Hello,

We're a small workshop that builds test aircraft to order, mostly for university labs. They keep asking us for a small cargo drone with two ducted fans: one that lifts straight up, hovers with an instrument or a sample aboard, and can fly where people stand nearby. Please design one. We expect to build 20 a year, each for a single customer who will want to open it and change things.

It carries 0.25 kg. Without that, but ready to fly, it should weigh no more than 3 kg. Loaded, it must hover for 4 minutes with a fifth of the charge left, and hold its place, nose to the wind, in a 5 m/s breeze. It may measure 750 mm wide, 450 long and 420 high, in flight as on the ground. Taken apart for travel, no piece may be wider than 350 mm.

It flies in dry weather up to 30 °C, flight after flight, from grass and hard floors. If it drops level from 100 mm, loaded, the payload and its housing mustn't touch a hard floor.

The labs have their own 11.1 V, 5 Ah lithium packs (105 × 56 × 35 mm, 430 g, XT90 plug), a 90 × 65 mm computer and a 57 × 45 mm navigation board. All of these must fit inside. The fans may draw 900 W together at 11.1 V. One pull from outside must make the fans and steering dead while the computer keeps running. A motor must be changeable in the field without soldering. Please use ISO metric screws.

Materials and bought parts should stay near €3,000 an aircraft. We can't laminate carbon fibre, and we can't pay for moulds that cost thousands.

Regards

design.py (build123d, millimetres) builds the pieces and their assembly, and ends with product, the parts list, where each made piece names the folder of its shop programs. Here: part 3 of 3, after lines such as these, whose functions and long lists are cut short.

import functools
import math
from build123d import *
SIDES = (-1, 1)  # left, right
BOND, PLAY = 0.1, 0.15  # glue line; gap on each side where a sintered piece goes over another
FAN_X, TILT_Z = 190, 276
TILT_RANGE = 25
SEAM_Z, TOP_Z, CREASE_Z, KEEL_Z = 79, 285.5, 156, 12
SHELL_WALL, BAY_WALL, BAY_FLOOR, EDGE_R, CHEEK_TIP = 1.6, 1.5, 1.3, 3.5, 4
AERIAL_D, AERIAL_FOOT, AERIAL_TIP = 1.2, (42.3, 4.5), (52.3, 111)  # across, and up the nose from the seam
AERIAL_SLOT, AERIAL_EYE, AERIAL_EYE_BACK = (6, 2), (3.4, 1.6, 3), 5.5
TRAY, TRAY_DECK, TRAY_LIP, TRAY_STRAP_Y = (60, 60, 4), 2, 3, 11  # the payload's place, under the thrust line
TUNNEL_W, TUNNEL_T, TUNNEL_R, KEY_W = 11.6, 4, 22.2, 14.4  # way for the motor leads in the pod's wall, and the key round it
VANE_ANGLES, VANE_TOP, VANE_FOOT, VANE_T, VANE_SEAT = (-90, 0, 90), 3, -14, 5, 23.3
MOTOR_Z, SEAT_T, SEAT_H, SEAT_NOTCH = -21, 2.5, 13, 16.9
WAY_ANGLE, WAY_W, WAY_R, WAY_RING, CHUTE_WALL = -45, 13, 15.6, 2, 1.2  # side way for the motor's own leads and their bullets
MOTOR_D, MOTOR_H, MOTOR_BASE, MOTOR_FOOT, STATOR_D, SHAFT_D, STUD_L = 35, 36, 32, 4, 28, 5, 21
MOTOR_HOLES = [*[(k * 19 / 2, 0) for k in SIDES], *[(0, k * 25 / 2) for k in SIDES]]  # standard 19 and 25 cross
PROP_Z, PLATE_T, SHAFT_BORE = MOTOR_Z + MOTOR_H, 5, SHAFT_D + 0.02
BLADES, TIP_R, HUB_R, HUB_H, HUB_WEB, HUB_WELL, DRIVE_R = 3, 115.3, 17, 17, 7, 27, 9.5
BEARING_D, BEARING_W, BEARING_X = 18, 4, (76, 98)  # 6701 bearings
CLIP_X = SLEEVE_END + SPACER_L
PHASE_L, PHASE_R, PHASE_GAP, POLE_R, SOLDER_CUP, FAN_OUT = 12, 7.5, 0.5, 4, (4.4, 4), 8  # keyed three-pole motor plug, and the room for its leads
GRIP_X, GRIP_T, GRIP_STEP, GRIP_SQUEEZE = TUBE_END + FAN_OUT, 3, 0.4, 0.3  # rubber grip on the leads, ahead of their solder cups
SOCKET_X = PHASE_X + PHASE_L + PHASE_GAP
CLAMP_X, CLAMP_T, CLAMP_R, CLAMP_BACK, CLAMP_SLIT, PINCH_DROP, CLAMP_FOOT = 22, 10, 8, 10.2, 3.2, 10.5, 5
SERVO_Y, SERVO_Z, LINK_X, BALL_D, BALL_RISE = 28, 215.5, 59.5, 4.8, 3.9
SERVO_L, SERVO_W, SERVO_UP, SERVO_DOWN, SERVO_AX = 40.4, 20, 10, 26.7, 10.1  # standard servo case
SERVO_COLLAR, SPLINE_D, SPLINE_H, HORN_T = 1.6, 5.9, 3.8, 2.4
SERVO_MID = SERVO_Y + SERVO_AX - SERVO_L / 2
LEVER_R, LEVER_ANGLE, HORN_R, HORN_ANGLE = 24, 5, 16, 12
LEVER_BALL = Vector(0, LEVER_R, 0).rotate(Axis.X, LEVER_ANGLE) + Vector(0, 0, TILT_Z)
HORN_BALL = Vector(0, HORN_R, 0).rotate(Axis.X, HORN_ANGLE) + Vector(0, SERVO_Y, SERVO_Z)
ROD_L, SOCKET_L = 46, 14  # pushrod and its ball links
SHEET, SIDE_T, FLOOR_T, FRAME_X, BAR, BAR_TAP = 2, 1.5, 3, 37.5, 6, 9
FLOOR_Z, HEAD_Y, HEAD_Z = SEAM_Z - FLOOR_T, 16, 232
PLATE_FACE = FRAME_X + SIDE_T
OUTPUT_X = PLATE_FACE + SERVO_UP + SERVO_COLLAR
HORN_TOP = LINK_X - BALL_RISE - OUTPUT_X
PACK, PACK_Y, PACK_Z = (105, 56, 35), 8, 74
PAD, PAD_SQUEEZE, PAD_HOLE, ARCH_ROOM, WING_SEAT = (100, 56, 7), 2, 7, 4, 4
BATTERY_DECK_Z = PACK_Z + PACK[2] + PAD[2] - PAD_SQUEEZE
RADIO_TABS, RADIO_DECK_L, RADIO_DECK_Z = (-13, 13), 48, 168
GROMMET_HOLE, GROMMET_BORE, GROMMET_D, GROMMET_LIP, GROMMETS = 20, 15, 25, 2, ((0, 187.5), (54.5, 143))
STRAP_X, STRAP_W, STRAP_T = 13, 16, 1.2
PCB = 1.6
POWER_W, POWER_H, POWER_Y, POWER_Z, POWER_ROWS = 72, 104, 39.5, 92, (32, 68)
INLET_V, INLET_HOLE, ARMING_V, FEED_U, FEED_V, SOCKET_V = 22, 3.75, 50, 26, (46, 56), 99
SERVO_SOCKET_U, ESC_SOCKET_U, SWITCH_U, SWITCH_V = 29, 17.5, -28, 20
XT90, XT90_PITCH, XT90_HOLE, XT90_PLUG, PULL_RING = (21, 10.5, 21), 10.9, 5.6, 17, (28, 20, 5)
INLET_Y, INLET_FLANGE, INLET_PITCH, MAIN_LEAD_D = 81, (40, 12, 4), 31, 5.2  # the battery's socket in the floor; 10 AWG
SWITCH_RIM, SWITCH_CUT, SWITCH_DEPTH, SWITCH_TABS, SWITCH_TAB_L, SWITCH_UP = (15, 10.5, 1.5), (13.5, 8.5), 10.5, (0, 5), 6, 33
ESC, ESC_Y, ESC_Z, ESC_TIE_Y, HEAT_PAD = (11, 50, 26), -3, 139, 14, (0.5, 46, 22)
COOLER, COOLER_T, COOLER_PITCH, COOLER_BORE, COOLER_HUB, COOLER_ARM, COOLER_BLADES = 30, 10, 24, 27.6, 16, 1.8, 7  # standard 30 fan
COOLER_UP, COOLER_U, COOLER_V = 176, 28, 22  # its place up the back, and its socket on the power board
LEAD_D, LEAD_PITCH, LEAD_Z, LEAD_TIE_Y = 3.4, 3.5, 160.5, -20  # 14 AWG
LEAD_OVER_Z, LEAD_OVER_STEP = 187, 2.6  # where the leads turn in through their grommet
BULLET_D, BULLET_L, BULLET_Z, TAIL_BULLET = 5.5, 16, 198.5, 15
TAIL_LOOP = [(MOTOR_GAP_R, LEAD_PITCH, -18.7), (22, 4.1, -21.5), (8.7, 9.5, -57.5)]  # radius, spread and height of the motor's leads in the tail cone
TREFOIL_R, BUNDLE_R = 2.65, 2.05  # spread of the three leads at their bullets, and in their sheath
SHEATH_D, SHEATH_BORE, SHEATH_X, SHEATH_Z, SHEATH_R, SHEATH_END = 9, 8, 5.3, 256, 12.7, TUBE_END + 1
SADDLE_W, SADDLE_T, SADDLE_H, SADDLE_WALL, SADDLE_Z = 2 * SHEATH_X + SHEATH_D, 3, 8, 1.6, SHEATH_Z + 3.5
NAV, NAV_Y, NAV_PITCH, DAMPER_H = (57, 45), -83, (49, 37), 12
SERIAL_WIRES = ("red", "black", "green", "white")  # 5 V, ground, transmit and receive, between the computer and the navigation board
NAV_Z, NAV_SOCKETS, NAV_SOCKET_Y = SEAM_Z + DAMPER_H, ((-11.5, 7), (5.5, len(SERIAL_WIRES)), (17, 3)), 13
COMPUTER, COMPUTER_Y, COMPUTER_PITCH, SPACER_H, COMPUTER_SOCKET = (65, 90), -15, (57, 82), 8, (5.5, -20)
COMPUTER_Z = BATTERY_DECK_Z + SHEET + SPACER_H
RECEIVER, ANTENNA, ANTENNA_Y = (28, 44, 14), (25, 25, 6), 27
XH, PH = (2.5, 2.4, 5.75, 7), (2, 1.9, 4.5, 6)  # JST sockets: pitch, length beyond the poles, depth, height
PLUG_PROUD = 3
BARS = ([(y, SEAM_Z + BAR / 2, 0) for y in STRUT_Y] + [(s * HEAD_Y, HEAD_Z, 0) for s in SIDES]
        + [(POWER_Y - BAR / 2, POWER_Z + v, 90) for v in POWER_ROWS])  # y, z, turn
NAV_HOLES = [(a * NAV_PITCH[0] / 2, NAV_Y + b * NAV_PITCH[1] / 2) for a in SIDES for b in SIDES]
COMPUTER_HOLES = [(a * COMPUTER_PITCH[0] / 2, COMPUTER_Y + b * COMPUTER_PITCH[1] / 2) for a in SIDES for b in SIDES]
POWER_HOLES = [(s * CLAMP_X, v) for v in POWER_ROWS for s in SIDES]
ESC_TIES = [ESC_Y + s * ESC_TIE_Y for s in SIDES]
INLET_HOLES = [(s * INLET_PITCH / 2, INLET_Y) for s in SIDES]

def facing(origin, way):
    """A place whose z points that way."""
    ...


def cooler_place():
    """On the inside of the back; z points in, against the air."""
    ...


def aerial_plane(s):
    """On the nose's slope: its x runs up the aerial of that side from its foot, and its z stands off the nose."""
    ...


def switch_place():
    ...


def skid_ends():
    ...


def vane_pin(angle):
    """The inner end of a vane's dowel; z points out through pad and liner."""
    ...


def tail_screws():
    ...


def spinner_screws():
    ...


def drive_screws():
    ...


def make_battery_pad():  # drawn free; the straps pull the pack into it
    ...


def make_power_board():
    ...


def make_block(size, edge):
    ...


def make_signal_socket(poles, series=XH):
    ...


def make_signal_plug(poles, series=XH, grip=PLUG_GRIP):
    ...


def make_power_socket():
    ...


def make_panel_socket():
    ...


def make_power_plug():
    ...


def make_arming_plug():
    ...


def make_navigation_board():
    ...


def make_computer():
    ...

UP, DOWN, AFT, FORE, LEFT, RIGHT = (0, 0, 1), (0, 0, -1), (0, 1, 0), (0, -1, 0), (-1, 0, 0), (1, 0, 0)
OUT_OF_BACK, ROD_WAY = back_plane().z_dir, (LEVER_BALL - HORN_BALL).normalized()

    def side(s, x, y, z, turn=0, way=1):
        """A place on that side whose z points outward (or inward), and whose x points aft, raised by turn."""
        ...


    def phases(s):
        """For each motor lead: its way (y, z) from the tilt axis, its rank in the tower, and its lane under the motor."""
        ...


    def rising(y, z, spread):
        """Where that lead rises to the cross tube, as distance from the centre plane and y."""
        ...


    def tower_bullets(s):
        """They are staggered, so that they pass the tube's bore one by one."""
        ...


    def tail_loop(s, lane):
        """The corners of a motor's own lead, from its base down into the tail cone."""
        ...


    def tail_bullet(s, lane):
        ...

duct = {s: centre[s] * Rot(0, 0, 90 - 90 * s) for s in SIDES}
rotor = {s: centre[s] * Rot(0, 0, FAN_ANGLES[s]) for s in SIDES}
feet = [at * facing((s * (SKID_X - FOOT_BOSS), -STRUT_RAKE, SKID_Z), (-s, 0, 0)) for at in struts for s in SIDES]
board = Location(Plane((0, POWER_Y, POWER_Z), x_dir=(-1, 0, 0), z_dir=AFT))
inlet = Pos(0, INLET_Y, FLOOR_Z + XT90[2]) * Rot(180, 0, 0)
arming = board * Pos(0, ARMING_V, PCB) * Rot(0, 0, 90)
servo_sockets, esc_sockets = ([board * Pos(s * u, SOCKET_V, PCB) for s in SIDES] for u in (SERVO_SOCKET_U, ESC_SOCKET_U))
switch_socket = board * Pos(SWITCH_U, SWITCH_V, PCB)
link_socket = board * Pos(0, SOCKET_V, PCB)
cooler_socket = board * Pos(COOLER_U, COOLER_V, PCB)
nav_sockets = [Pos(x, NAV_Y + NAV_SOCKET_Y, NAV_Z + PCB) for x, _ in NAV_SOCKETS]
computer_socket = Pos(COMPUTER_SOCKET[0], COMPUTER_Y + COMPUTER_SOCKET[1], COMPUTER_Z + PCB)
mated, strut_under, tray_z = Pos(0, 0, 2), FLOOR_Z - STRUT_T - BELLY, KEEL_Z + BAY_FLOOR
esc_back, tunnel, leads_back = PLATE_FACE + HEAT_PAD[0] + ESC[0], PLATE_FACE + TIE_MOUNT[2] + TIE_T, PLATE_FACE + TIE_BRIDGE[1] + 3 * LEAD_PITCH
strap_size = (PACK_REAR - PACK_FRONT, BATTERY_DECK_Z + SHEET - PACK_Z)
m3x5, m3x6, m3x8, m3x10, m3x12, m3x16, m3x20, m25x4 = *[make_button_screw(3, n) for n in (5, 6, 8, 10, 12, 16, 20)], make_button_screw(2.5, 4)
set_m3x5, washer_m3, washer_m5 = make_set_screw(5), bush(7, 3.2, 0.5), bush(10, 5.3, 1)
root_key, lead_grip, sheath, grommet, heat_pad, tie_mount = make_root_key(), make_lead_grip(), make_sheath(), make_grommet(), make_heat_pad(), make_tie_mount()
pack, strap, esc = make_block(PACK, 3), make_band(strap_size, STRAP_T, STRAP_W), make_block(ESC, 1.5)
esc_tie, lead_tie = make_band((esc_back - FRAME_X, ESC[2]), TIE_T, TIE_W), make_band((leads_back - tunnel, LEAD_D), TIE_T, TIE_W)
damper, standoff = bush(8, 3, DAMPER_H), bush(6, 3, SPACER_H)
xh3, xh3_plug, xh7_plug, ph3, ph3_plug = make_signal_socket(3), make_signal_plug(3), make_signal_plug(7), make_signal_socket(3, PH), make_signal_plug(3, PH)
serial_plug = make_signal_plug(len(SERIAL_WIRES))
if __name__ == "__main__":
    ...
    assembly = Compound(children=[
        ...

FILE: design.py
        Pos(0, PACK_Y, BATTERY_DECK_Z - PAD[2]) * make_battery_pad(),  # Battery pad-1
        Pos(0, PACK_Y, PACK_Z) * pack,  # Battery-1
        *[Location(Plane.YZ.offset(s * STRAP_X)) * Pos(PACK_Y, PACK_Z + strap_size[1] / 2) * strap for s in SIDES],  # Battery strap
        board * make_power_board(),  # Power board-1
        *[board * Pos(u, v, PCB) * m3x6 for u, v in POWER_HOLES],  # Board screw
        inlet * make_panel_socket(),  # Battery socket-1
        *[facing((x, y, FLOOR_Z), DOWN) * m3x6 for x, y in INLET_HOLES],  # Socket screw
        inlet * Pos(0, 0, XT90[2]) * make_power_plug(),  # Battery plug-1
        arming * make_power_socket(),  # Arming socket-1
        arming * Pos(0, 0, XT90[2]) * make_arming_plug(),  # Arming plug-1
        *[at * xh3 for at in servo_sockets],  # Signal socket
        *[at * ph3 for at in esc_sockets],  # Throttle socket
        link_socket * make_signal_socket(7),  # Link socket-1
        switch_socket * make_signal_socket(2),  # Switch socket-1
        cooler_socket * make_signal_socket(2, PH),  # Cooler socket-1
        cooler_socket * mated * make_signal_plug(2, PH),  # Cooler plug-1
        *[at * mated * xh3_plug for at in servo_sockets],  # Signal plug
        *[at * mated * serial_plug for at in (nav_sockets[1], computer_socket)],  # Serial plug
        *[at * mated * ph3_plug for at in esc_sockets],  # Throttle plug
        switch_socket * mated * make_signal_plug(2),  # Switch plug-1
        *[at * mated * xh7_plug for at in (link_socket, nav_sockets[0])],  # Link plug
        nav_sockets[2] * mated * xh3_plug,  # Receiver plug-1
        *[Pos(s * (PLATE_FACE + HEAT_PAD[0] / 2), ESC_Y, ESC_Z) * heat_pad for s in SIDES],  # Heat pad
        *[Pos(s * (esc_back - ESC[0] / 2), ESC_Y, ESC_Z - ESC[2] / 2) * esc for s in SIDES],  # Speed controller
        *[Pos(s * (FRAME_X + esc_back) / 2, y, ESC_Z) * Rot(90, 0, 0) * esc_tie for s in SIDES for y in ESC_TIES],  # Controller tie
        *[side(s, PLATE_FACE, LEAD_TIE_Y, LEAD_Z) * tie_mount for s in SIDES],  # Tie mount
        *[Pos(s * (tunnel + leads_back) / 2, LEAD_TIE_Y, LEAD_Z) * Rot(90, 0, 0) * lead_tie for s in SIDES],  # Lead tie
        Pos(0, NAV_Y, NAV_Z) * make_navigation_board(),  # Navigation board-1
        *[Pos(x, y, SEAM_Z) * damper for x, y in NAV_HOLES],  # Damper
        *[facing((x, y, FLOOR_Z), DOWN) * m3x6 for x, y in NAV_HOLES],  # Damper screw
        *[Pos(x, y, NAV_Z + PCB) * washer_m3 for x, y in NAV_HOLES],  # Navigation washer
        *[Pos(x, y, NAV_Z + PCB + 0.5) * m3x5 for x, y in NAV_HOLES],  # Navigation screw
        Pos(0, COMPUTER_Y, COMPUTER_Z) * make_computer(),  # Computer-1
        *[Pos(x, y, COMPUTER_Z - SPACER_H) * standoff for x, y in COMPUTER_HOLES],  # Standoff
        *[facing((x, y, z), way) * m3x5 for z, way in ((BATTERY_DECK_Z, DOWN), (COMPUTER_Z + PCB, UP)) for x, y in COMPUTER_HOLES],  # Standoff screw
        Pos(0, 0, RADIO_DECK_Z + SHEET) * make_block(RECEIVER, 1.5),  # Receiver-1
        Pos(0, ANTENNA_Y, TOP_Z - SHELL_WALL - ANTENNA[2]) * make_block(ANTENNA, 0.8),  # Antenna-1
    ])

    BLUE, BLACK, ALUMINIUM = "#55697f paint", "black plastic", "aluminium"
    MOTOR = "brushless outrunner motor 2820, 1100 KV, 11.1 V, 450 W, shaft 5"
    SERVO = "hobby servo standard 55 g, metal gears, 6 V, 1 N m"
    BEARING, BALL_LINK, TIE = "ball bearing 6701-2Z, 12 x 18 x 4", "ball link M2 with 4.8 ball stud", "cable tie 3.6 x 140, nylon, 180 N"
    BULLETS, SWITCH = "3.5 mm bullet connector pair in heat-shrink sleeve, 60 A", "rectangular rocker switch 15 x 10.5, cut-out 13.5 x 8.5, 1-pole, 3 A"
    COOLER_FAN = "axial fan 30 x 30 x 10, 5 V, 7 m3/h"
    PER_SIDE = {"Vane": len(VANE_ANGLES), "Duct screw": 2, "Motor screw": 4, "Tail screw": 3, "Fan screw": BLADES, "Spinner screw": BLADES, "Servo bar": 2, "Servo eyelet": 4, "Servo screw": 4,
                "Bearing inner ring": 2, "Bearing outer ring": 2, "Frame screw": len(BARS), "Clamp screw": 2, "Rod nut": 2, "Vane pin": len(VANE_ANGLES), "Controller bullet": 3, "Motor bullet": 3,
                "Controller tie": len(ESC_TIES), "Grommet": len(GROMMETS)}
    HANDS = {-1: "left", 1: "right"}
    BOARD_SOCKETS = ["Signal socket-1", "Signal socket-2", "Throttle socket-1", "Throttle socket-2", "Link socket-1", "Switch socket-1", "Cooler socket-1"]
    NAV_PLUGS = ["Serial plug-1", "Link plug-2", "Receiver plug-1"]

    def copies(name, last, first=1):
        return [f"{name}-{k}" for k in range(first, last + 1)]

    def on(s, *names):
        """The copies of those pieces on that side."""
        found = []
        for name in names:
            count = PER_SIDE.get(name, 1)
            found += [f"{HANDS[s].title()} {name}-1"] if name.islower() else copies(name, count) if s < 0 else copies(name, 2 * count, count + 1)
        return found

    def made(name, material, finish, **more):
        return {name: {"folder": name.lower().replace(" ", "_"), "material": material, "finish": finish, **more}}

    def bought(name, what, finish=None, material=None, grams=None, **more):
        return {name: {"bought": what, **{k: v for k, v in (("finish", finish), ("material", material), ("grams", grams)) if v}, **more}}

    def thread(d, start, end, male=False):
        return {"male": male, "d": d, "pitch": {2: 0.4, 2.5: 0.45, 3: 0.5, 5: 0.8}[d], "from": list(start), "to": list(end)}

    def put(what, way=UP, travel=30):
        return {"put": [what] if isinstance(what, str) else what, "from": list(way), "travel": travel}

    def group(name, first, *steps):
        return {"group": name, "steps": [{"put": [first] if isinstance(first, str) else first}, *steps]}

    def way_of(place):
        return tuple(Plane(place).z_dir)

    def side_joins(s):
        pairs = [("Duct liner", "Duct cowl", "glue"), ("Duct core", "Duct cowl", "glue"), ("Duct core", "Duct liner", "glue"), ("Pod", "Duct liner", "glue"),
                 ("Vane", "Pod", "glue"), ("Vane", "Duct liner", "glue"), ("Vane pin", "Duct liner", "glue"), ("Motor seat", "Pod", "glue"), ("Motor socket", "Pod", "glue"), ("Root key", "Pod", "glue"),
                 ("Lead grip", "Plug carrier", "press"), ("Grommet", "Side plate", "snap"), ("Heat pad", "Side plate", "glue"),
                 ("Motor plug", "Plug carrier", "glue"), ("lever", "Pivot sleeve", "glue"), ("Plug carrier", "Pivot sleeve", "snap"), ("Bearing outer ring", "Pivot sleeve", "glue"),
                 ("Lever insert", "lever", "press"),  # knurled, and melted in with a hot tip
                 ("Controller tie", "Speed controller", "tie"), ("Controller tie", "Side plate", "tie"), ("Tie mount", "Side plate", "glue"), ("Lead tie", "Tie mount", "tie")]
        on_tube = [("Tube clamp", "clamp"), ("Circlip", "snap"), ("Collar", "glue")]  # a weak retaining compound, so that the collar can be drawn off
        return [*[[a, *on(s, other), how] for one, other, how in pairs for a in on(s, one)],
                *[[a, "Cross tube-1", how] for one, how in on_tube for a in on(s, one)],
                *[[sheet, *on(s, "Side plate"), "glue"] for sheet in ("Battery deck-1", "Radio deck-1", "Upper bulkhead-1", "Lower bulkhead-1")],
                ["Sheath tie-1", *on(s, "Lead sheath"), "tie"]]

    def pivot_steps(s):
        """The sleeve with its bearings and lever goes on the cross tube, then the plug carrier. Its leads get grip, sheath and bullets on the bench, and go ahead through the tube."""
        hand, out, inward = HANDS[s], (s, 0, 0), (-s, 0, 0)
        rings = list(zip(on(s, "Bearing inner ring"), on(s, "Bearing outer ring")))
        return [put(on(s, "Collar"), out, 70),
                group(f"{hand} pivot", on(s, "Pivot sleeve"), put([*rings[0]], inward, 15), put([*rings[1]], out, 10),
                      group(f"{hand} lever", on(s, "lever"), put(on(s, "Lever insert"), inward, 10), put(on(s, "Lever ball", "Lever link"), inward, 10)),
                      put(f"@{hand} lever", inward), put(on(s, "Pushrod"), -ROD_WAY, 10),
                      *[put(nut, -ROD_WAY, ROD_L) for nut in reversed(on(s, "Rod nut"))],
                      group(f"{hand} horn", on(s, "Servo horn"), put(on(s, "Horn ball", "Horn link"), out, 10), put(on(s, "Ball nut"), inward, 10)), put(f"@{hand} horn", -ROD_WAY, 10)),
                put(f"@{hand} pivot", out, 65), put(on(s, "Horn screw"), out, 10), put(on(s, "Bearing spacer"), out, 15), put(on(s, "Circlip"), out, 15),
                group(f"{hand} carrier", on(s, "Plug carrier"), put(on(s, "Lead grip"), out, 25), put(on(s, "Motor plug"), out, 20)), put(f"@{hand} carrier", out, 30),
                {"put": on(s, "Lead sheath"), "in_place": "threaded"},
                *[{"put": [one], "path": [[0, 0, HEAD_Z + BAR - z], [0, -60, 0]]} for z, one in sorted(zip([z for *_, z in tower_bullets(s)], on(s, "Controller bullet")))]]

    def duct_steps(s):
        """The socket goes in with its three leads on; their bullets are soldered where they hang out under the pod. The motor's bullets go ahead of it down the side way, and it unplugs inside the tail cone."""
        hand, out, outward = HANDS[s], (s, 0, 0), Vector(s, 0, -1).rotate(Axis.Z, WAY_ANGLE)
        shifts = [(duct[s] * Rot(0, 0, WAY_ANGLE) * Pos(WAY_R, lane)).position - (tail_bullet(s, lane) * Pos(0, 0, BULLET_L / 2)).position for *_, lane in phases(s)]
        bullets = [{"put": [one], "path": [[shift.X, shift.Y, 0], [0, 0, 100]]} for one, shift in zip(on(s, "Motor bullet"), shifts)]
        return [group(f"{hand} duct", on(s, "Duct cowl"), put(on(s, "Duct core"), UP, 40), put(on(s, "Duct liner"), UP, 70),
                      group(f"{hand} pod", on(s, "Pod"), put(on(s, "Motor socket"), (-s, 0, 0), 90), put(on(s, "Root key"), (-s, 0, 0), 45), put(on(s, "Motor seat"), DOWN, 15)),
                      {"put": [f"@{hand} pod"], "path": [[8 * s, 0, 0], [0, 0, -100]]}, put(on(s, "Vane"), UP, 70),
                      *[put(pin, -Vector(way_of(duct[s] * vane_pin(a))), 10) for pin, a in zip(on(s, "Vane pin"), VANE_ANGLES)],
                      *reversed(bullets), put(on(s, "Motor base", "Motor windings", "Motor bell"), UP, 70),
                      {**put(on(s, "Motor screw"), DOWN, 20), "aside": {one: list(outward * 10) for one in on(s, "Motor bullet")}}, put(on(s, "Tail cone"), DOWN, 30),
                      *[put(screw, way_of(duct[s] * at), 10) for screw, at in zip(on(s, "Tail screw"), tail_screws())]),
                put(f"@{hand} duct", out, 95), put(on(s, "Duct screw"), DOWN, 20), put(on(s, "Backplate"), UP, 40), put(on(s, "fan"), UP, 40),
                put(on(s, "Fan screw")), put(on(s, "Fan washer")), put(on(s, "Fan nut")), put(on(s, "spinner"), UP, 40),
                *[put(screw, way_of(rotor[s] * at), 10) for screw, at in zip(on(s, "Spinner screw"), spinner_screws())]]

    def side_joints(s):
        """The controller ends the tilt range; the stop in the plug carrier lies 5 degrees beyond it."""
        hand, at = HANDS[s], Vector(s * LINK_X, 0, 0)
        return [{"name": f"{hand} tilt", "type": "hinge", "on": "frame", "moves": f"{hand} duct", "at": [s * sum(BEARING_X) / 2, 0, TILT_Z], "axis": [1, 0, 0], "range": [-TILT_RANGE, TILT_RANGE]},
                {"name": f"{hand} fan", "type": "hinge", "on": f"{hand} duct", "moves": f"{hand} fan", "at": [s * FAN_X, 0, TILT_Z], "axis": [0, 0, -s]},
                {"name": f"{hand} horn", "type": "hinge", "on": "frame", "moves": f"{hand} horn", "at": [s * OUTPUT_X, SERVO_Y, SERVO_Z], "axis": [1, 0, 0]},
                {"name": f"{hand} rod", "type": "hinge", "on": f"{hand} horn", "moves": f"{hand} rod", "at": list(HORN_BALL + at), "axis": [1, 0, 0]}]  # a ball link

    def side_bodies(s):
        return {f"{HANDS[s]} duct": on(s, "Pod", "Duct cowl", "Duct core", "Duct liner", "Vane", "Vane pin", "Duct screw", "Motor seat", "Motor base", "Motor windings", "Motor screw", "Tail cone", "Tail screw",
                                       "Pivot sleeve", "Bearing outer ring", "lever", "Lever insert", "Lever ball", "Plug carrier", "Motor plug", "Motor socket", "Motor bullet", "Root key", "Lead grip"),
                f"{HANDS[s]} fan": on(s, "fan", "Motor bell", "Backplate", "Fan screw", "Fan washer", "Fan nut", "spinner", "Spinner screw"),
                f"{HANDS[s]} horn": on(s, "Servo horn", "Servo output", "Horn screw", "Horn ball", "Ball nut"),
                f"{HANDS[s]} rod": on(s, "Pushrod", "Rod nut", "Horn link", "Lever link")}

    def flight(turns, left, right, seconds):
        return {"move": {"left fan": 360 * turns, "right fan": 360 * turns, "cooler": 360 * turns, "left tilt": left, "right tilt": right}, "seconds": seconds, "steady": True}

    def lead(d, colour, *corners, body="frame", radius=None):
        """A cable along those corners, each bent to that radius, or to a little over three diameters."""
        points = [Vector(c) for c in corners]
        ways = [(b - a).normalized() for a, b in zip(points, points[1:])]
        through = [(points[0], ways[0])]
        for corner, before, after in zip(points[1:], ways, ways[1:]):
            back = (radius or 3.1 * d) * math.tan(math.radians(before.get_angle(after)) / 2)
            through += [(corner - before * back, before), (corner + after * back, after)]
        through = [[body, list(p), list(way)] for p, way in (*through, (points[-1], ways[-1]))]
        return {"d": d, "finish": f"{colour} rubber", "through": [b for a, b in zip([None, *through], through) if not a or math.dist(a[1], b[1]) > 1 or b is through[-1]]}

    def ribbon(colours, pitch, *corners):
        """Thin signal wires side by side."""
        return [lead(1.1, colour, *[Vector(c) + Vector(pitch) * (k - (len(colours) - 1) / 2) for c in corners]) for k, colour in enumerate(colours)]

    def side_leads(s):
        def mirrored(*corners):
            return [(s * x, y, z) for x, y, z in corners]

        duct_body, skew, nose, tail = f"{HANDS[s]} duct", (1.2 * s, 0, 1.2), ESC_Y - ESC[1] / 2, ESC_Y + ESC[1] / 2
        x, loop, bend = XT90_PITCH / 2, 40, TILT_Z + TAIL_LOOP[-1][2]
        switch_tab = switch_place() * Pos(SWITCH_TABS[s < 0], 0, -SWITCH_DEPTH - SWITCH_TAB_L)
        leads = [*ribbon(THREE_WIRES, skew, *mirrored((16, SERVO_MID + SERVO_L / 2, SERVO_Z), (16, 56, SERVO_Z), (SERVO_SOCKET_U, 57, PLUG_ROW), (SERVO_SOCKET_U, PLUG_Y, PLUG_ROW))),
                 *ribbon(THREE_WIRES, skew, *mirrored((43.5, tail, 143), (43.5, 55, 143), (ESC_SOCKET_U, 57, 143), (ESC_SOCKET_U, 57, PLUG_ROW), (ESC_SOCKET_U, FACE + PH[3] + PLUG_PROUD, PLUG_ROW))),
                 *[lead(LEAD_D, POLES[k], *mirrored((47.5, tail, POWER_Z + v), (47.5, 54, POWER_Z + v), (FEED_U, 54, POWER_Z + v), (FEED_U, FACE, POWER_Z + v))) for k, v in zip(SIDES, FEED_V)],
                 lead(MAIN_LEAD_D, POLES[s], (41 + 3.2 * s, PACK_Y, PACK_Z), (41 + 3.2 * s, PACK_Y, loop), (s * x, INLET_Y, loop), (s * x, INLET_Y, FLOOR_Z - XT90_PLUG)),
                 lead(MAIN_LEAD_D, POLES[s], *mirrored((x, INLET_Y, FLOOR_Z + XT90[2]), (x, INLET_Y, POWER_Z + INLET_V), (x, FACE, POWER_Z + INLET_V))),
                 lead(1.4, "red", switch_tab.position, switch_tab.position - OUT_OF_BACK * 6, *[(s * XH[0] / 2 - SWITCH_U, y, POWER_Z + SWITCH_V) for y in (PLUG_Y + 6, PLUG_Y)])]
        for colour, (y, z, rank, lane) in zip(("blue", "yellow", "black"), phases(s)):
            start, row, over = esc_back - ESC[0] / 2 + LEAD_PITCH * (rank - 1), leads_back + LEAD_PITCH * (rank - 2.5), LEAD_OVER_Z + LEAD_OVER_STEP * rank
            (wide_x, wide_y), (close_x, close_y) = (rising(y, z, r) for r in (TREFOIL_R, BUNDLE_R))
            close_z, pole_y, pole_z = TILT_Z + BUNDLE_R * z, POLE_R * y, TILT_Z + POLE_R * z
            runs = [lead(LEAD_D, colour, *mirrored((start, nose, ESC_Z), (start, nose - 11, ESC_Z), (row, nose - 11, LEAD_Z), (row, wide_y, LEAD_Z), (row, wide_y, over), (wide_x, wide_y, over),
                                                   (wide_x, wide_y, SHEATH_Z - 5), (close_x, close_y, SHEATH_Z - 1), (close_x, close_y, SHEATH_Z + 1))),
                    lead(LEAD_D, colour, *mirrored((close_x, close_y, SADDLE_Z), (close_x, close_y, close_z), (CLAMP_X, close_y, close_z)), radius=SHEATH_R + BUNDLE_R * z),
                    lead(LEAD_D, colour, *mirrored((CLIP_X, close_y, close_z), (SHEATH_END + 1, close_y, close_z), (GRIP_X - 1.2, pole_y, pole_z), (GRIP_X + GRIP_T, pole_y, pole_z)), body=duct_body)]
            leads += [{**runs[0], "through": [point for run in runs for point in run["through"]]},  # the three twist together in their sheath, between the tie and the grip
                      lead(LEAD_D, colour, *mirrored((SOCKET_X + PHASE_L + SOLDER_CUP[1], pole_y, pole_z), *[(FAN_X - TUNNEL_R, pole_y, at) for at in (pole_z, TILT_Z + MOTOR_Z + 2.5)], (FAN_X - 13.4, pole_y, bend)),
                           *reversed(tail_loop(s, lane)), body=duct_body)]
        return leads

    def aerial(s, *inside):
        """From its tip down the nose, in through the slot and back up under the slope to those corners."""
        over, under = AERIAL_EYE[1] / 2 + BOND, -6.7
        corners = ((math.dist(AERIAL_FOOT, AERIAL_TIP), over), (0, over), (0, under), (55, under))
        return lead(AERIAL_D, "white", *[aerial_plane(s).from_local_coords((along, 0, off)) for along, off in corners], *inside)

    # Rail 11.1 V (12.6 V charged), 46 A in hover, 86 A at most: one pack, through its XT90 plug under the floor and 10 AWG leads to the power board.
    # The arming plug there feeds both fans and both servos, so pulling it cuts every drive. The pushrods are set with the ducts off.
    # Rail 5 V, 1.2 A, for both boards, the receiver and the cooler: ahead of the arming plug, through a 2 A fuse, the switch in the hatch and a step-down converter.
    # The cooler (0.14 A) has a two-wire lead with a PH plug to the power board, and runs whenever the switch is on.
    # Rails 6 V, 3 A, one for each servo (2.5 A stalled): a 3 A fuse and a step-down converter each.
    # Each fan motor: a 70 A fuse, and a 60 A speed controller whose 14 AWG pair is soldered to the power board. It limits the current to 41 A and never cuts off;
    # the navigation board watches the pack, and each controller's temperature, which comes back on its signal wire, and lowers both fans together.
    # Its three 14 AWG silicone leads join with bullets under the cross tube, run in a sheath through the tube, then through the MT60 plug and the pylon, and join the motor's with bullets in the tail cone.
    # Each servo, with its own position sensor: a three-wire lead with an XH plug to the power board. Each speed controller: one with a smaller PH plug, so that they can't be swapped.
    # A seven-wire link takes 5 V and the pack's voltage to the navigation board and brings back four pulse channels.
    # Receiver: a three-wire lead (5 V, ground, data) to the navigation board. GPS antenna: a coaxial lead to it.
    # Computer: a four-wire lead to it (5 V, ground, and the serial pair: each board's transmit pin meets the other's receive pin).
    # Two white aerial wires lie on the nose. The left one is the receiver's, and the right one the wireless card's
    # The leads' service loops and the coaxial plug are not drawn
    POLES, THREE_WIRES, ACROSS, FACE = {-1: "black", 1: "red"}, ("black", "red", "orange"), (1.2, 0, 0), POWER_Y + PCB
    PLUG_TOP = XH[3] + PLUG_PROUD
    PLUG_Y, PLUG_ROW, NAV_ROW, NAV_TOP = FACE + PLUG_TOP, POWER_Z + SOCKET_V, NAV_Y + NAV_SOCKET_Y, NAV_Z + PCB + PLUG_TOP
    (link_x, _), (data_x, _), (radio_x, _) = NAV_SOCKETS
    RADIO_FRONT, RADIO_DROP, RADIO_ROW = -RECEIVER[1] / 2, -RADIO_DECK_L / 2 - 3.5, RADIO_DECK_Z + SHEET + RECEIVER[2] / 2
    cables = [*side_leads(-1), *side_leads(1),
              *ribbon((*THREE_WIRES, *4 * ["grey"]), ACROSS, (0, PLUG_Y, PLUG_ROW), (0, 57, PLUG_ROW), (0, 57, 201), (0, 28.5, 201), (0, 28.5, 148), (link_x, -49, 148), (link_x, NAV_ROW, 127), (link_x, NAV_ROW, NAV_TOP)),
              *ribbon(SERIAL_WIRES, ACROSS, computer_socket.position + Vector(0, 0, PLUG_TOP), (data_x, computer_socket.position.Y, 143), (data_x, -52, 143), (data_x, NAV_ROW, 125), (data_x, NAV_ROW, NAV_TOP)),
              *ribbon(THREE_WIRES, ACROSS, (10, RADIO_FRONT, RADIO_ROW), (10, RADIO_DROP, RADIO_ROW), (12, RADIO_DROP, 148), (radio_x, -49, 148), (radio_x, NAV_ROW, 127), (radio_x, NAV_ROW, NAV_TOP)),
              *ribbon(POLES.values(), ACROSS, *[(cooler_place() * Pos(0, -COOLER / 2 - down, off)).position for down, off in ((0, 1), (2.5, 1), (11, 6))],
                      (0, 60, 208), (-COOLER_U, 60, 163), (-COOLER_U, 60, POWER_Z + COOLER_V), (-COOLER_U, FACE + PH[3] + PLUG_PROUD, POWER_Z + COOLER_V)),
              aerial(-1, (-17, -52, 145), (-17, RADIO_DROP, 145), (-10, RADIO_DROP, RADIO_ROW), (-10, RADIO_FRONT, RADIO_ROW)), aerial(1, (20.5, -50, 141), (20.5, -50, COMPUTER_Z + PCB + 3)),
              lead(1.2, "black", (6, ANTENNA_Y, TOP_Z - SHELL_WALL - ANTENNA[2]), (6, ANTENNA_Y, 153), (2.5, -43, 153), (2.5, NAV_Y, 115), (2.5, NAV_Y, NAV_Z + PCB))]

    product = {
        "name": "Twin tilting ducted-fan research aircraft",
        "yearly": 20,
        "balances": True,
        "pieces": {
            **made("Shell", "PA12", BLUE), **made("Nose shell", "PA12", BLUE), **made("Hatch", "PA12", BLUE), **made("Payload bay", "ABS", BLUE), **made("Knob", "aluminium 6061-T6", "black anodised"),
            **made("Payload tray", "PA12", BLACK), **made("Strut", "PA12", BLACK), **made("Skid", "aluminium 6061-T4", "black paint"), **made("Skid cap", "acetal (POM)", BLACK),
            **made("Floor", "phenolic laminate", BLACK), **made("Side plate", "aluminium 6061-T6", "black anodised"), **made("Battery deck", "phenolic laminate", BLACK),
            **made("Upper bulkhead", "phenolic laminate", BLACK), **made("Lower bulkhead", "phenolic laminate", BLACK), **made("Lead saddle", "PA12", BLACK),
            **made("Root key", "aluminium 6061-T6", ALUMINIUM), **made("Servo bar", "aluminium 6061-T6", ALUMINIUM), **made("Lead grip", "silicone", "black rubber"),
            **made("Radio deck", "phenolic laminate", BLACK), **made("Cross bar", "aluminium 6061-T6", ALUMINIUM), **made("Tube clamp", "aluminium 6061-T6", ALUMINIUM),
            **made("Battery pad", "foam", "dark grey plastic"), **made("Power board", "FR4", "green plastic"),
            **made("Cross tube", "aluminium 7075-T6", BLUE), **made("Collar", "aluminium 6061-T6", "black paint"), **made("Pivot sleeve", "aluminium 6061-T6", ALUMINIUM),
            **made("Bearing spacer", "aluminium 6061-T6", ALUMINIUM), **made("Plug carrier", "PA12", BLACK), **made("Left lever", "PA12", BLUE), **made("Right lever", "PA12", BLUE),
            **made("Duct cowl", "ABS", BLUE), **made("Duct liner", "ABS", BLUE), **made("Duct core", "foam", "white plastic"), **made("Pod", "PA12", BLUE), **made("Vane", "PA12", BLUE),
            **made("Motor seat", "aluminium 6061-T6", ALUMINIUM), **made("Tail cone", "PA12", "black paint"), **made("Backplate", "aluminium 6061-T6", ALUMINIUM),
            **made("Left fan", "phenolic laminate", BLACK), **made("Right fan", "phenolic laminate", BLACK),
            **made("Left spinner", "PA12", "black paint"), **made("Right spinner", "PA12", "black paint"),
            **bought("Motor base", MOTOR, "black paint", "aluminium", 18, threads=[thread(3, (x, y, 0), (x, y, MOTOR_FOOT)) for x, y in MOTOR_HOLES]),
            **bought("Motor windings", MOTOR, "copper", "steel", 68),
            **bought("Motor bell", MOTOR, "black paint", "steel", 50, threads=[thread(SHAFT_D, (0, 0, MOTOR_H + STUD_L), (0, 0, MOTOR_H + PLATE_T + HUB_WEB - 2), True),
                                                                                       *[thread(3, (x, y, MOTOR_H), (x, y, MOTOR_H - 5)) for x, y in drive_screws()]]),
            **bought("Servo case", SERVO, BLACK, "PA6-GF30", 53.8), **bought("Servo eyelet", "brass eyelet in a rubber grommet, for a standard servo's ear", "black rubber", "brass", 0.2),
            **bought("Servo output", SERVO, "brass", "brass", 1.2, threads=[thread(3, (0, 0, SPLINE_H), (0, 0, -1.2))]),
            **bought("Servo horn", "servo horn, aluminium, 25 teeth, M2 hole at 16", "black paint", "aluminium", 1.5, threads=[thread(2, (HORN_R, 0, HORN_TOP), (HORN_R, 0, HORN_TOP - HORN_T))]),
            **{k: v for end in ("Horn", "Lever") for k, v in {
                **bought(f"{end} ball", BALL_LINK, "brass", "brass", 0.7, threads=[thread(2, (0, 0, -BALL_RISE), (0, 0, -BALL_RISE - 4), True)]),
                **bought(f"{end} link", BALL_LINK, BLACK, "PA6", 0.3, threads=[thread(2, (SOCKET_L, 0, 0), (SOCKET_L - 8, 0, 0))])}.items()},
            **bought("Pushrod", f"ROD M2x{ROD_L}"), **bought("Rod nut", "ISO4032 M2"), **bought("Ball nut", "ISO4032 M2"), **bought("Cooler nut", "ISO4032 M3"),
            **bought("Bearing inner ring", BEARING, "steel", "steel", 1), **bought("Bearing outer ring", BEARING, "steel", "steel", 2),
            **bought("Circlip", "shaft circlip DIN 471 12 x 1, groove 11.5 x 1.1", "blackened steel", "spring steel", 0.5, flexible=True),
            **bought("Vane pin", "ISO2338 2x4"),
            # The fans shake everything: each screw, and each plain nut, is bought with a nylon locking patch
            **bought("Nose screw", "ISO7380 M3x8"), **bought("Hatch screw", "ISO7380 M3x6", "blackened steel"), **bought("Locating screw", "ISO7380 M3x5"), **bought("Socket screw", "ISO7380 M3x6"),
            **bought("Knob screw", "ISO4762 M3x10", "zinc steel"), **bought("Pinch screw", "ISO4762 M3x14"), **bought("Fan screw", "ISO4762 M3x16"),
            **bought("Shell screw", "ISO7380 M3x20"), **bought("Strut screw", "ISO7380 M3x20"), **bought("Frame screw", "ISO7380 M3x8"), **bought("Clamp screw", "ISO7380 M3x10"),
            **bought("Servo screw", "ISO7380 M3x12", "blackened steel"), **bought("Motor screw", "ISO7380 M3x6"), **bought("Board screw", "ISO7380 M3x6"),
            **bought("Horn screw", "ISO7380 M3x5", "blackened steel"), **bought("Damper screw", "ISO7380 M3x6"), **bought("Navigation screw", "ISO7380 M3x5"), **bought("Standoff screw", "ISO7380 M3x5"),

            **bought("Tail screw", "ISO7380 M2.5x4", "blackened steel"), **bought("Spinner screw", "ISO7380 M2.5x4", "blackened steel"),
            **bought("Duct screw", "ISO4762 M3x8"), **bought("Cooler screw", "ISO7380 M3x16", "blackened steel"), **bought("Skid screw", "ISO4026 M3x5", "blackened steel"),
            **bought("Bay nut", "bonding nut M3 on a round base 11 x 1, stainless", "steel", "steel", 1.1, threads=[thread(3, (0, 0, 0), (0, 0, 4))]),
            **bought("Fan nut", "ISO7040 M5"), **bought("Fan washer", "ISO7089 M5"), **bought("Navigation washer", "ISO7089 M3"), **bought("Lever insert", "INSERT M2x4"),
            **{k: v for place in ("Shell", "Nose", "Hatch", "Foot") for k, v in bought(f"{place} insert", "INSERT M3x4").items()},
            **bought("Standoff", "aluminium round spacer M3 x 8, threaded, outside 6", ALUMINIUM, "aluminium", 0.5, threads=[thread(3, (0, 0, 0), (0, 0, SPACER_H))]),
            **bought("Damper", "silicone gel vibration mount 8 x 12 M3, two tapped inserts, 0.5 N/mm", "light blue rubber", "silicone", 1,  # the board sits at 38 Hz; the fans hover at 129 Hz
                     threads=[thread(3, (0, 0, 0), (0, 0, 3.6)), thread(3, (0, 0, DAMPER_H), (0, 0, DAMPER_H - 3.6))]),
            **bought("Battery", "lithium polymer pack 3S 11.1 V 5000 mAh 30 C, 12.6 V charged, with balance lead and thermistor", "dark blue plastic", "PVC", 430),  # that lead, for the charger, is not drawn
            **bought("Battery strap", "hook-and-loop battery strap 16 x 300", "black fabric", "fabric", 4), **bought("Payload strap", "hook-and-loop strap 16 x 250", "black fabric", "fabric", 3),
            **bought("Controller tie", TIE, BLACK, "PA6", 0.5, flexible=True), **bought("Lead tie", TIE, BLACK, "PA6", 0.3, flexible=True), **bought("Sheath tie", TIE, BLACK, "PA6", 0.4, flexible=True),
            **bought("Speed controller", "brushless speed controller 60 A, 3S, with bare heat plate, current limit and temperature telemetry, without BEC or low-voltage cut-off", "red plastic", "aluminium", 45),
            **bought("Heat pad", "self-adhesive thermal pad 46 x 22 x 0.5, 3 W/mK", "light grey rubber", "silicone", 1.4),
            **bought("Cooler frame", COOLER_FAN, BLACK, "PBT-GF30", 5.2), **bought("Cooler rotor", COOLER_FAN, "dark grey plastic", "PBT-GF30", 3.6),
            **bought("Cooler socket", "JST PH socket, 2 poles", "white plastic", "PA6", 0.2), **bought("Cooler plug", "JST PH plug, 2 poles", "white plastic", "PA6", 0.2),
            **bought("Tie mount", "self-adhesive cable tie mount 12.5 x 12.5, nylon", BLACK, "PA6", 0.3), **bought("Grommet", "rubber grommet for a 20 mm hole, 20 x 15, 1.5 mm panel", "black rubber", "rubber", 1.9, flexible=True),
            **bought("Navigation board", "navigation and servo control board 5 V 1.5 W, with gyros, accelerometers, compass, pressure sensors and GPS", "green plastic", "FR4", 33),
            **bought("Computer", "single-board computer 400 MHz, 5 V 2.5 W, with wireless network card", "green plastic", "FR4", 55),
            **bought("Receiver", "FM receiver, 7 channels, 5 V 0.1 W, with base-loaded aerial", BLACK, "ABS", 20),
            **bought("Antenna", "GPS patch antenna 25 x 25, 3 V", "#d8cdb4 plastic", "ceramic", 10),
            **bought("Motor plug", "MT60 three-pole motor plug, 60 A", "yellow plastic", "PA6", 4), **bought("Motor socket", "MT60 three-pole motor socket, 60 A", "yellow plastic", "PA6", 4),
            **bought("Controller bullet", BULLETS, BLACK, "brass", 1.3), **bought("Motor bullet", BULLETS, BLACK, "brass", 1.3),
            **bought("Lead sheath", "silicone-coated glass-fibre sleeving, bore 8, wall 0.5, 4 kV, cut 123 long", "white rubber", "silicone", 2.2, flexible=True),
            **bought("Battery socket", "XT90 panel socket with two M3 nuts, 90 A", "yellow plastic", "PA6", 11, threads=[thread(3, (x, 0, XT90[2] - FLOOR_T), (x, 0, XT90[2] - FLOOR_T - INLET_FLANGE[2])) for x, _ in INLET_HOLES]),
            **bought("Battery plug", "XT90 plug, 90 A", "yellow plastic", "PA6", 8),
            **bought("Arming socket", "XT90 board socket, 90 A", "yellow plastic", "PA6", 7), **bought("Arming plug", "XT90-S anti-spark arming plug with shorting link and pull ring, 90 A", "red plastic", "PA6", 14),
            **bought("Switch housing", SWITCH, BLACK, "PA6", 1.4), **bought("Switch rocker", SWITCH, BLACK, "PA6", 0.5),
            **bought("Switch socket", "JST XH socket, 2 poles", "white plastic", "PA6", 0.2), **bought("Switch plug", "JST XH plug, 2 poles", "white plastic", "PA6", 0.2),
            **bought("Throttle socket", "JST PH socket, 3 poles", "white plastic", "PA6", 0.2), **bought("Throttle plug", "JST PH plug, 3 poles", "white plastic", "PA6", 0.2),
            **bought("Signal socket", "JST XH socket, 3 poles", "white plastic", "PA6", 0.3), **bought("Signal plug", "JST XH plug, 3 poles", "white plastic", "PA6", 0.3),
            **bought("Link socket", "JST XH socket, 7 poles", "white plastic", "PA6", 0.7), **bought("Link plug", "JST XH plug, 7 poles", "white plastic", "PA6", 0.7),
            **bought("Receiver plug", "JST XH plug, 3 poles", "white plastic", "PA6", 0.3), **bought("Serial plug", "JST XH plug, 4 poles", "white plastic", "PA6", 0.4),
        },
        "bodies": {"frame": ["Floor-1"], **side_bodies(-1), **side_bodies(1), "cooler": ["Cooler rotor-1"]},
        "joins": [
            *side_joins(-1), *side_joins(1),
            *[[f"Knob screw-{k}", f"Knob-{k}", "glue"] for k in range(1, 5)],
            *[[one, "Payload bay-1", "glue"] for one in (*copies("Bay nut", 4), "Payload tray-1")],
            ["Lower bulkhead-1", "Cross bar-1", "glue"], ["Lower bulkhead-1", "Battery deck-1", "glue"], ["Lead saddle-1", "Cross bar-4", "glue"], ["Sheath tie-1", "Lead saddle-1", "tie"],
            ["Switch housing-1", "Hatch-1", "snap"], ["Nose shell-1", "Cross bar-3", "snap"], *[[strap, "Payload tray-1", "tie"] for strap in copies("Payload strap", 2)],
            # The inserts are knurled, and melted in with a hot tip
            *[[insert, "Shell-1", "press"] for insert in (*copies("Shell insert", 4), *copies("Hatch insert", 4))],
            *[[insert, "Nose shell-1", "press"] for insert in copies("Nose insert", 2)],
            *[[f"Foot insert-{k + 1}", f"Strut-{k // 2 + 1}", "press"] for k in range(4)],
            *[[f"Skid cap-{k + 1}", f"Skid-{k % 2 + 1}", "press"] for k in range(4)],
            *[[strap, other, "tie"] for strap in copies("Battery strap", 2) for other in ("Battery deck-1", "Battery-1")],  # closed by hook and loop
            ["Battery pad-1", "Battery deck-1", "glue"], ["Receiver-1", "Radio deck-1", "glue"], ["Antenna-1", "Shell-1", "glue"],  # double-sided tape, which peels off
            *[[socket, "Power board-1", "solder"] for socket in (*BOARD_SOCKETS, "Arming socket-1")],
            *[[plug, socket, "press"] for plug, socket in (  # plugged by hand, and held by their sprung contacts
                *[(socket.replace("socket", "plug"), socket) for socket in (*BOARD_SOCKETS, "Arming socket-1", "Battery socket-1")],
                *[(plug, "Navigation board-1") for plug in NAV_PLUGS], ("Serial plug-2", "Computer-1"))],
        ],
        "joints": [*side_joints(-1), *side_joints(1),
                   {"name": "cooler", "type": "hinge", "on": "frame", "moves": "cooler", "at": list(cooler_place().position), "axis": list(OUT_OF_BACK)}],
        "loops": [{"between": [f"{HANDS[s]} rod", f"{HANDS[s]} duct"], "type": "ball", "at": list(LEVER_BALL + Vector(s * LINK_X, 0, 0)), "axis": [1, 0, 0]} for s in SIDES],
        "drives": [*[{"joint": f"{HANDS[s]} tilt", "by": on(s, "Servo case", "Servo output"), "rated": 0.48, "peak": 1.45, "speed": 235} for s in SIDES],  # horn and lever give 1.47 to 1 or more
                   *[{"joint": f"{HANDS[s]} fan", "by": on(s, "Motor windings", "Motor bell"), "rated": 0.28, "peak": 0.34, "speed": 57000} for s in SIDES]],  # 20 N of thrust each at the peak
        "tools": [{"on": "Payload tray-1", "at": [0, 0, tray_z + TRAY[2]], "payload_kg": 0.25}],
        "carries": [{"on": ["Payload tray-1"], "newtons": 2.5}],
        "cables": cables,
        "order": [
            {"put": ["Floor-1"]}, put(copies("Damper", 4)), put(copies("Damper screw", 4), DOWN), put("Navigation board-1"), put(copies("Navigation washer", 4)), put(copies("Navigation screw", 4)),
            put("Battery socket-1"), put(copies("Socket screw", 2), DOWN),
            group("frame", "Side plate-1", put(copies("Cross bar", len(BARS)), RIGHT), put(on(-1, "Frame screw"), LEFT), put("Lead saddle-1", RIGHT, 60), put("Lower bulkhead-1", RIGHT, 80),
                  group("battery deck", "Battery deck-1", put("Battery pad-1", DOWN), {"put": copies("Battery strap", 2), "in_place": "threaded"},  # the straps stay on the deck, and open for the pack
                        put(copies("Standoff", 4)), put(copies("Standoff screw", 4), DOWN), put("Computer-1"), put(copies("Standoff screw", 8, 5)), put("Serial plug-2")),
                  put("@battery deck", RIGHT, 95), put("Upper bulkhead-1", RIGHT, 80), group("radio deck", "Radio deck-1", put("Receiver-1")), put("@radio deck", RIGHT, 80),
                  put("Side plate-2", RIGHT), put(on(1, "Frame screw"), RIGHT),
                  group("power board", "Power board-1", put([*BOARD_SOCKETS, "Arming socket-1"], AFT)),
                  put("@power board", AFT, 50), put(copies("Board screw", 4), AFT, 50), put([*copies("Throttle plug", 2), "Link plug-1"], AFT),
                  *[put(on(s, name), (s, 0, 0)) for s in SIDES for name in ("Grommet", "Tie mount", "Heat pad", "Speed controller")], {"put": copies("Controller tie", 4), "in_place": "tied"}),
            put("@frame"), put(NAV_PLUGS),
            *[step for k in (1, 2) for step in (group(f"strut {k}", f"Strut-{k}", *[put(f"Foot insert-{n}", way_of(feet[n - 1]), 10) for n in (2 * k - 1, 2 * k)]), put(f"@strut {k}", DOWN))],
            put(copies("Strut screw", 4), DOWN), put(copies("Skid", 2), FORE, 240), *[put(f"Skid screw-{k + 1}", way_of(at), 10) for k, at in enumerate(feet)],
            put(copies("Skid cap", 2), AFT, 15), put(copies("Skid cap", 4, 3), way_of(skid_ends()[1]), 15),
            *[step for s in SIDES for step in (put(on(s, "Servo case", "Servo output"), (s, 0, 0), 45), put(on(s, "Servo eyelet"), (s, 0, 0)), put(on(s, "Servo bar"), (-s, 0, 0), 10),
                                                put(on(s, "Servo screw"), (s, 0, 0)))], put(copies("Signal plug", 2), AFT),
            group("spar", "Cross tube-1", *[put(on(s, "Tube clamp"), (s, 0, 0), 100) for s in SIDES], put(copies("Locating screw", 2), AFT, 10)),  # so the tube lines up its clamps
            put("@spar"), put(copies("Clamp screw", 4), UP, 60), put(copies("Pinch screw", 2), FORE),
            *pivot_steps(-1), *pivot_steps(1), {"put": [*copies("Lead tie", 2), "Sheath tie-1"], "in_place": "tied"},  # all is wired on the open frame
            group("shell", "Shell-1", put(copies("Shell insert", 4), DOWN), put(copies("Hatch insert", 4), OUT_OF_BACK, 10), put("Antenna-1", DOWN, 210),
                  put(["Cooler frame-1", "Cooler rotor-1"], -OUT_OF_BACK, 80), put(copies("Cooler screw", 4), OUT_OF_BACK, 20), put(copies("Cooler nut", 4), -OUT_OF_BACK, 10)),
            put("@shell", AFT, 140), put(copies("Shell screw", 4), DOWN),
            put(["Switch plug-1", "Cooler plug-1"], AFT, 50), group("hatch", "Hatch-1", put(["Switch housing-1", "Switch rocker-1"], OUT_OF_BACK, 20)), put("@hatch", OUT_OF_BACK, 40), put(copies("Hatch screw", 4), OUT_OF_BACK, 10),
            group("nose", "Nose shell-1", put(copies("Nose insert", 2), DOWN)), put("@nose", FORE, 110), put(copies("Nose screw", 2), DOWN), *duct_steps(-1), *duct_steps(1),
            put("Battery-1", DOWN, 50), put("Battery plug-1", DOWN),
            group("bay", "Payload bay-1", put(copies("Bay nut", 4), DOWN), group("tray", "Payload tray-1", {"put": copies("Payload strap", 2), "in_place": "threaded"}), put("@tray", UP, 70)), put("@bay", DOWN, 80),
            *[step for k in range(1, 5) for step in (group(f"knob {k}", f"Knob-{k}", put(f"Knob screw-{k}")), put(f"@knob {k}", UP, 10))],
            put("Arming plug-1", AFT, 40),
        ],
        "show": [flight(2, 0, 0, 1), flight(4, TILT_RANGE, TILT_RANGE, 1), flight(7, -TILT_RANGE, -TILT_RANGE, 1.5),
                 flight(9, TILT_RANGE, -TILT_RANGE, 1), flight(12, -TILT_RANGE, TILT_RANGE, 1.5), flight(14, 0, 0, 1)],
        "spec": {"grams": 2500, "size": [650, 410, 340], "volts": 11.1, "watts": 900,
                 "loads": [{"on": f"Motor seat-{k + 1}", "newtons": 20, "way": list(UP), "at": [s * FAN_X, 0, TILT_Z + MOTOR_Z]} for k, s in enumerate(SIDES)]},
    }
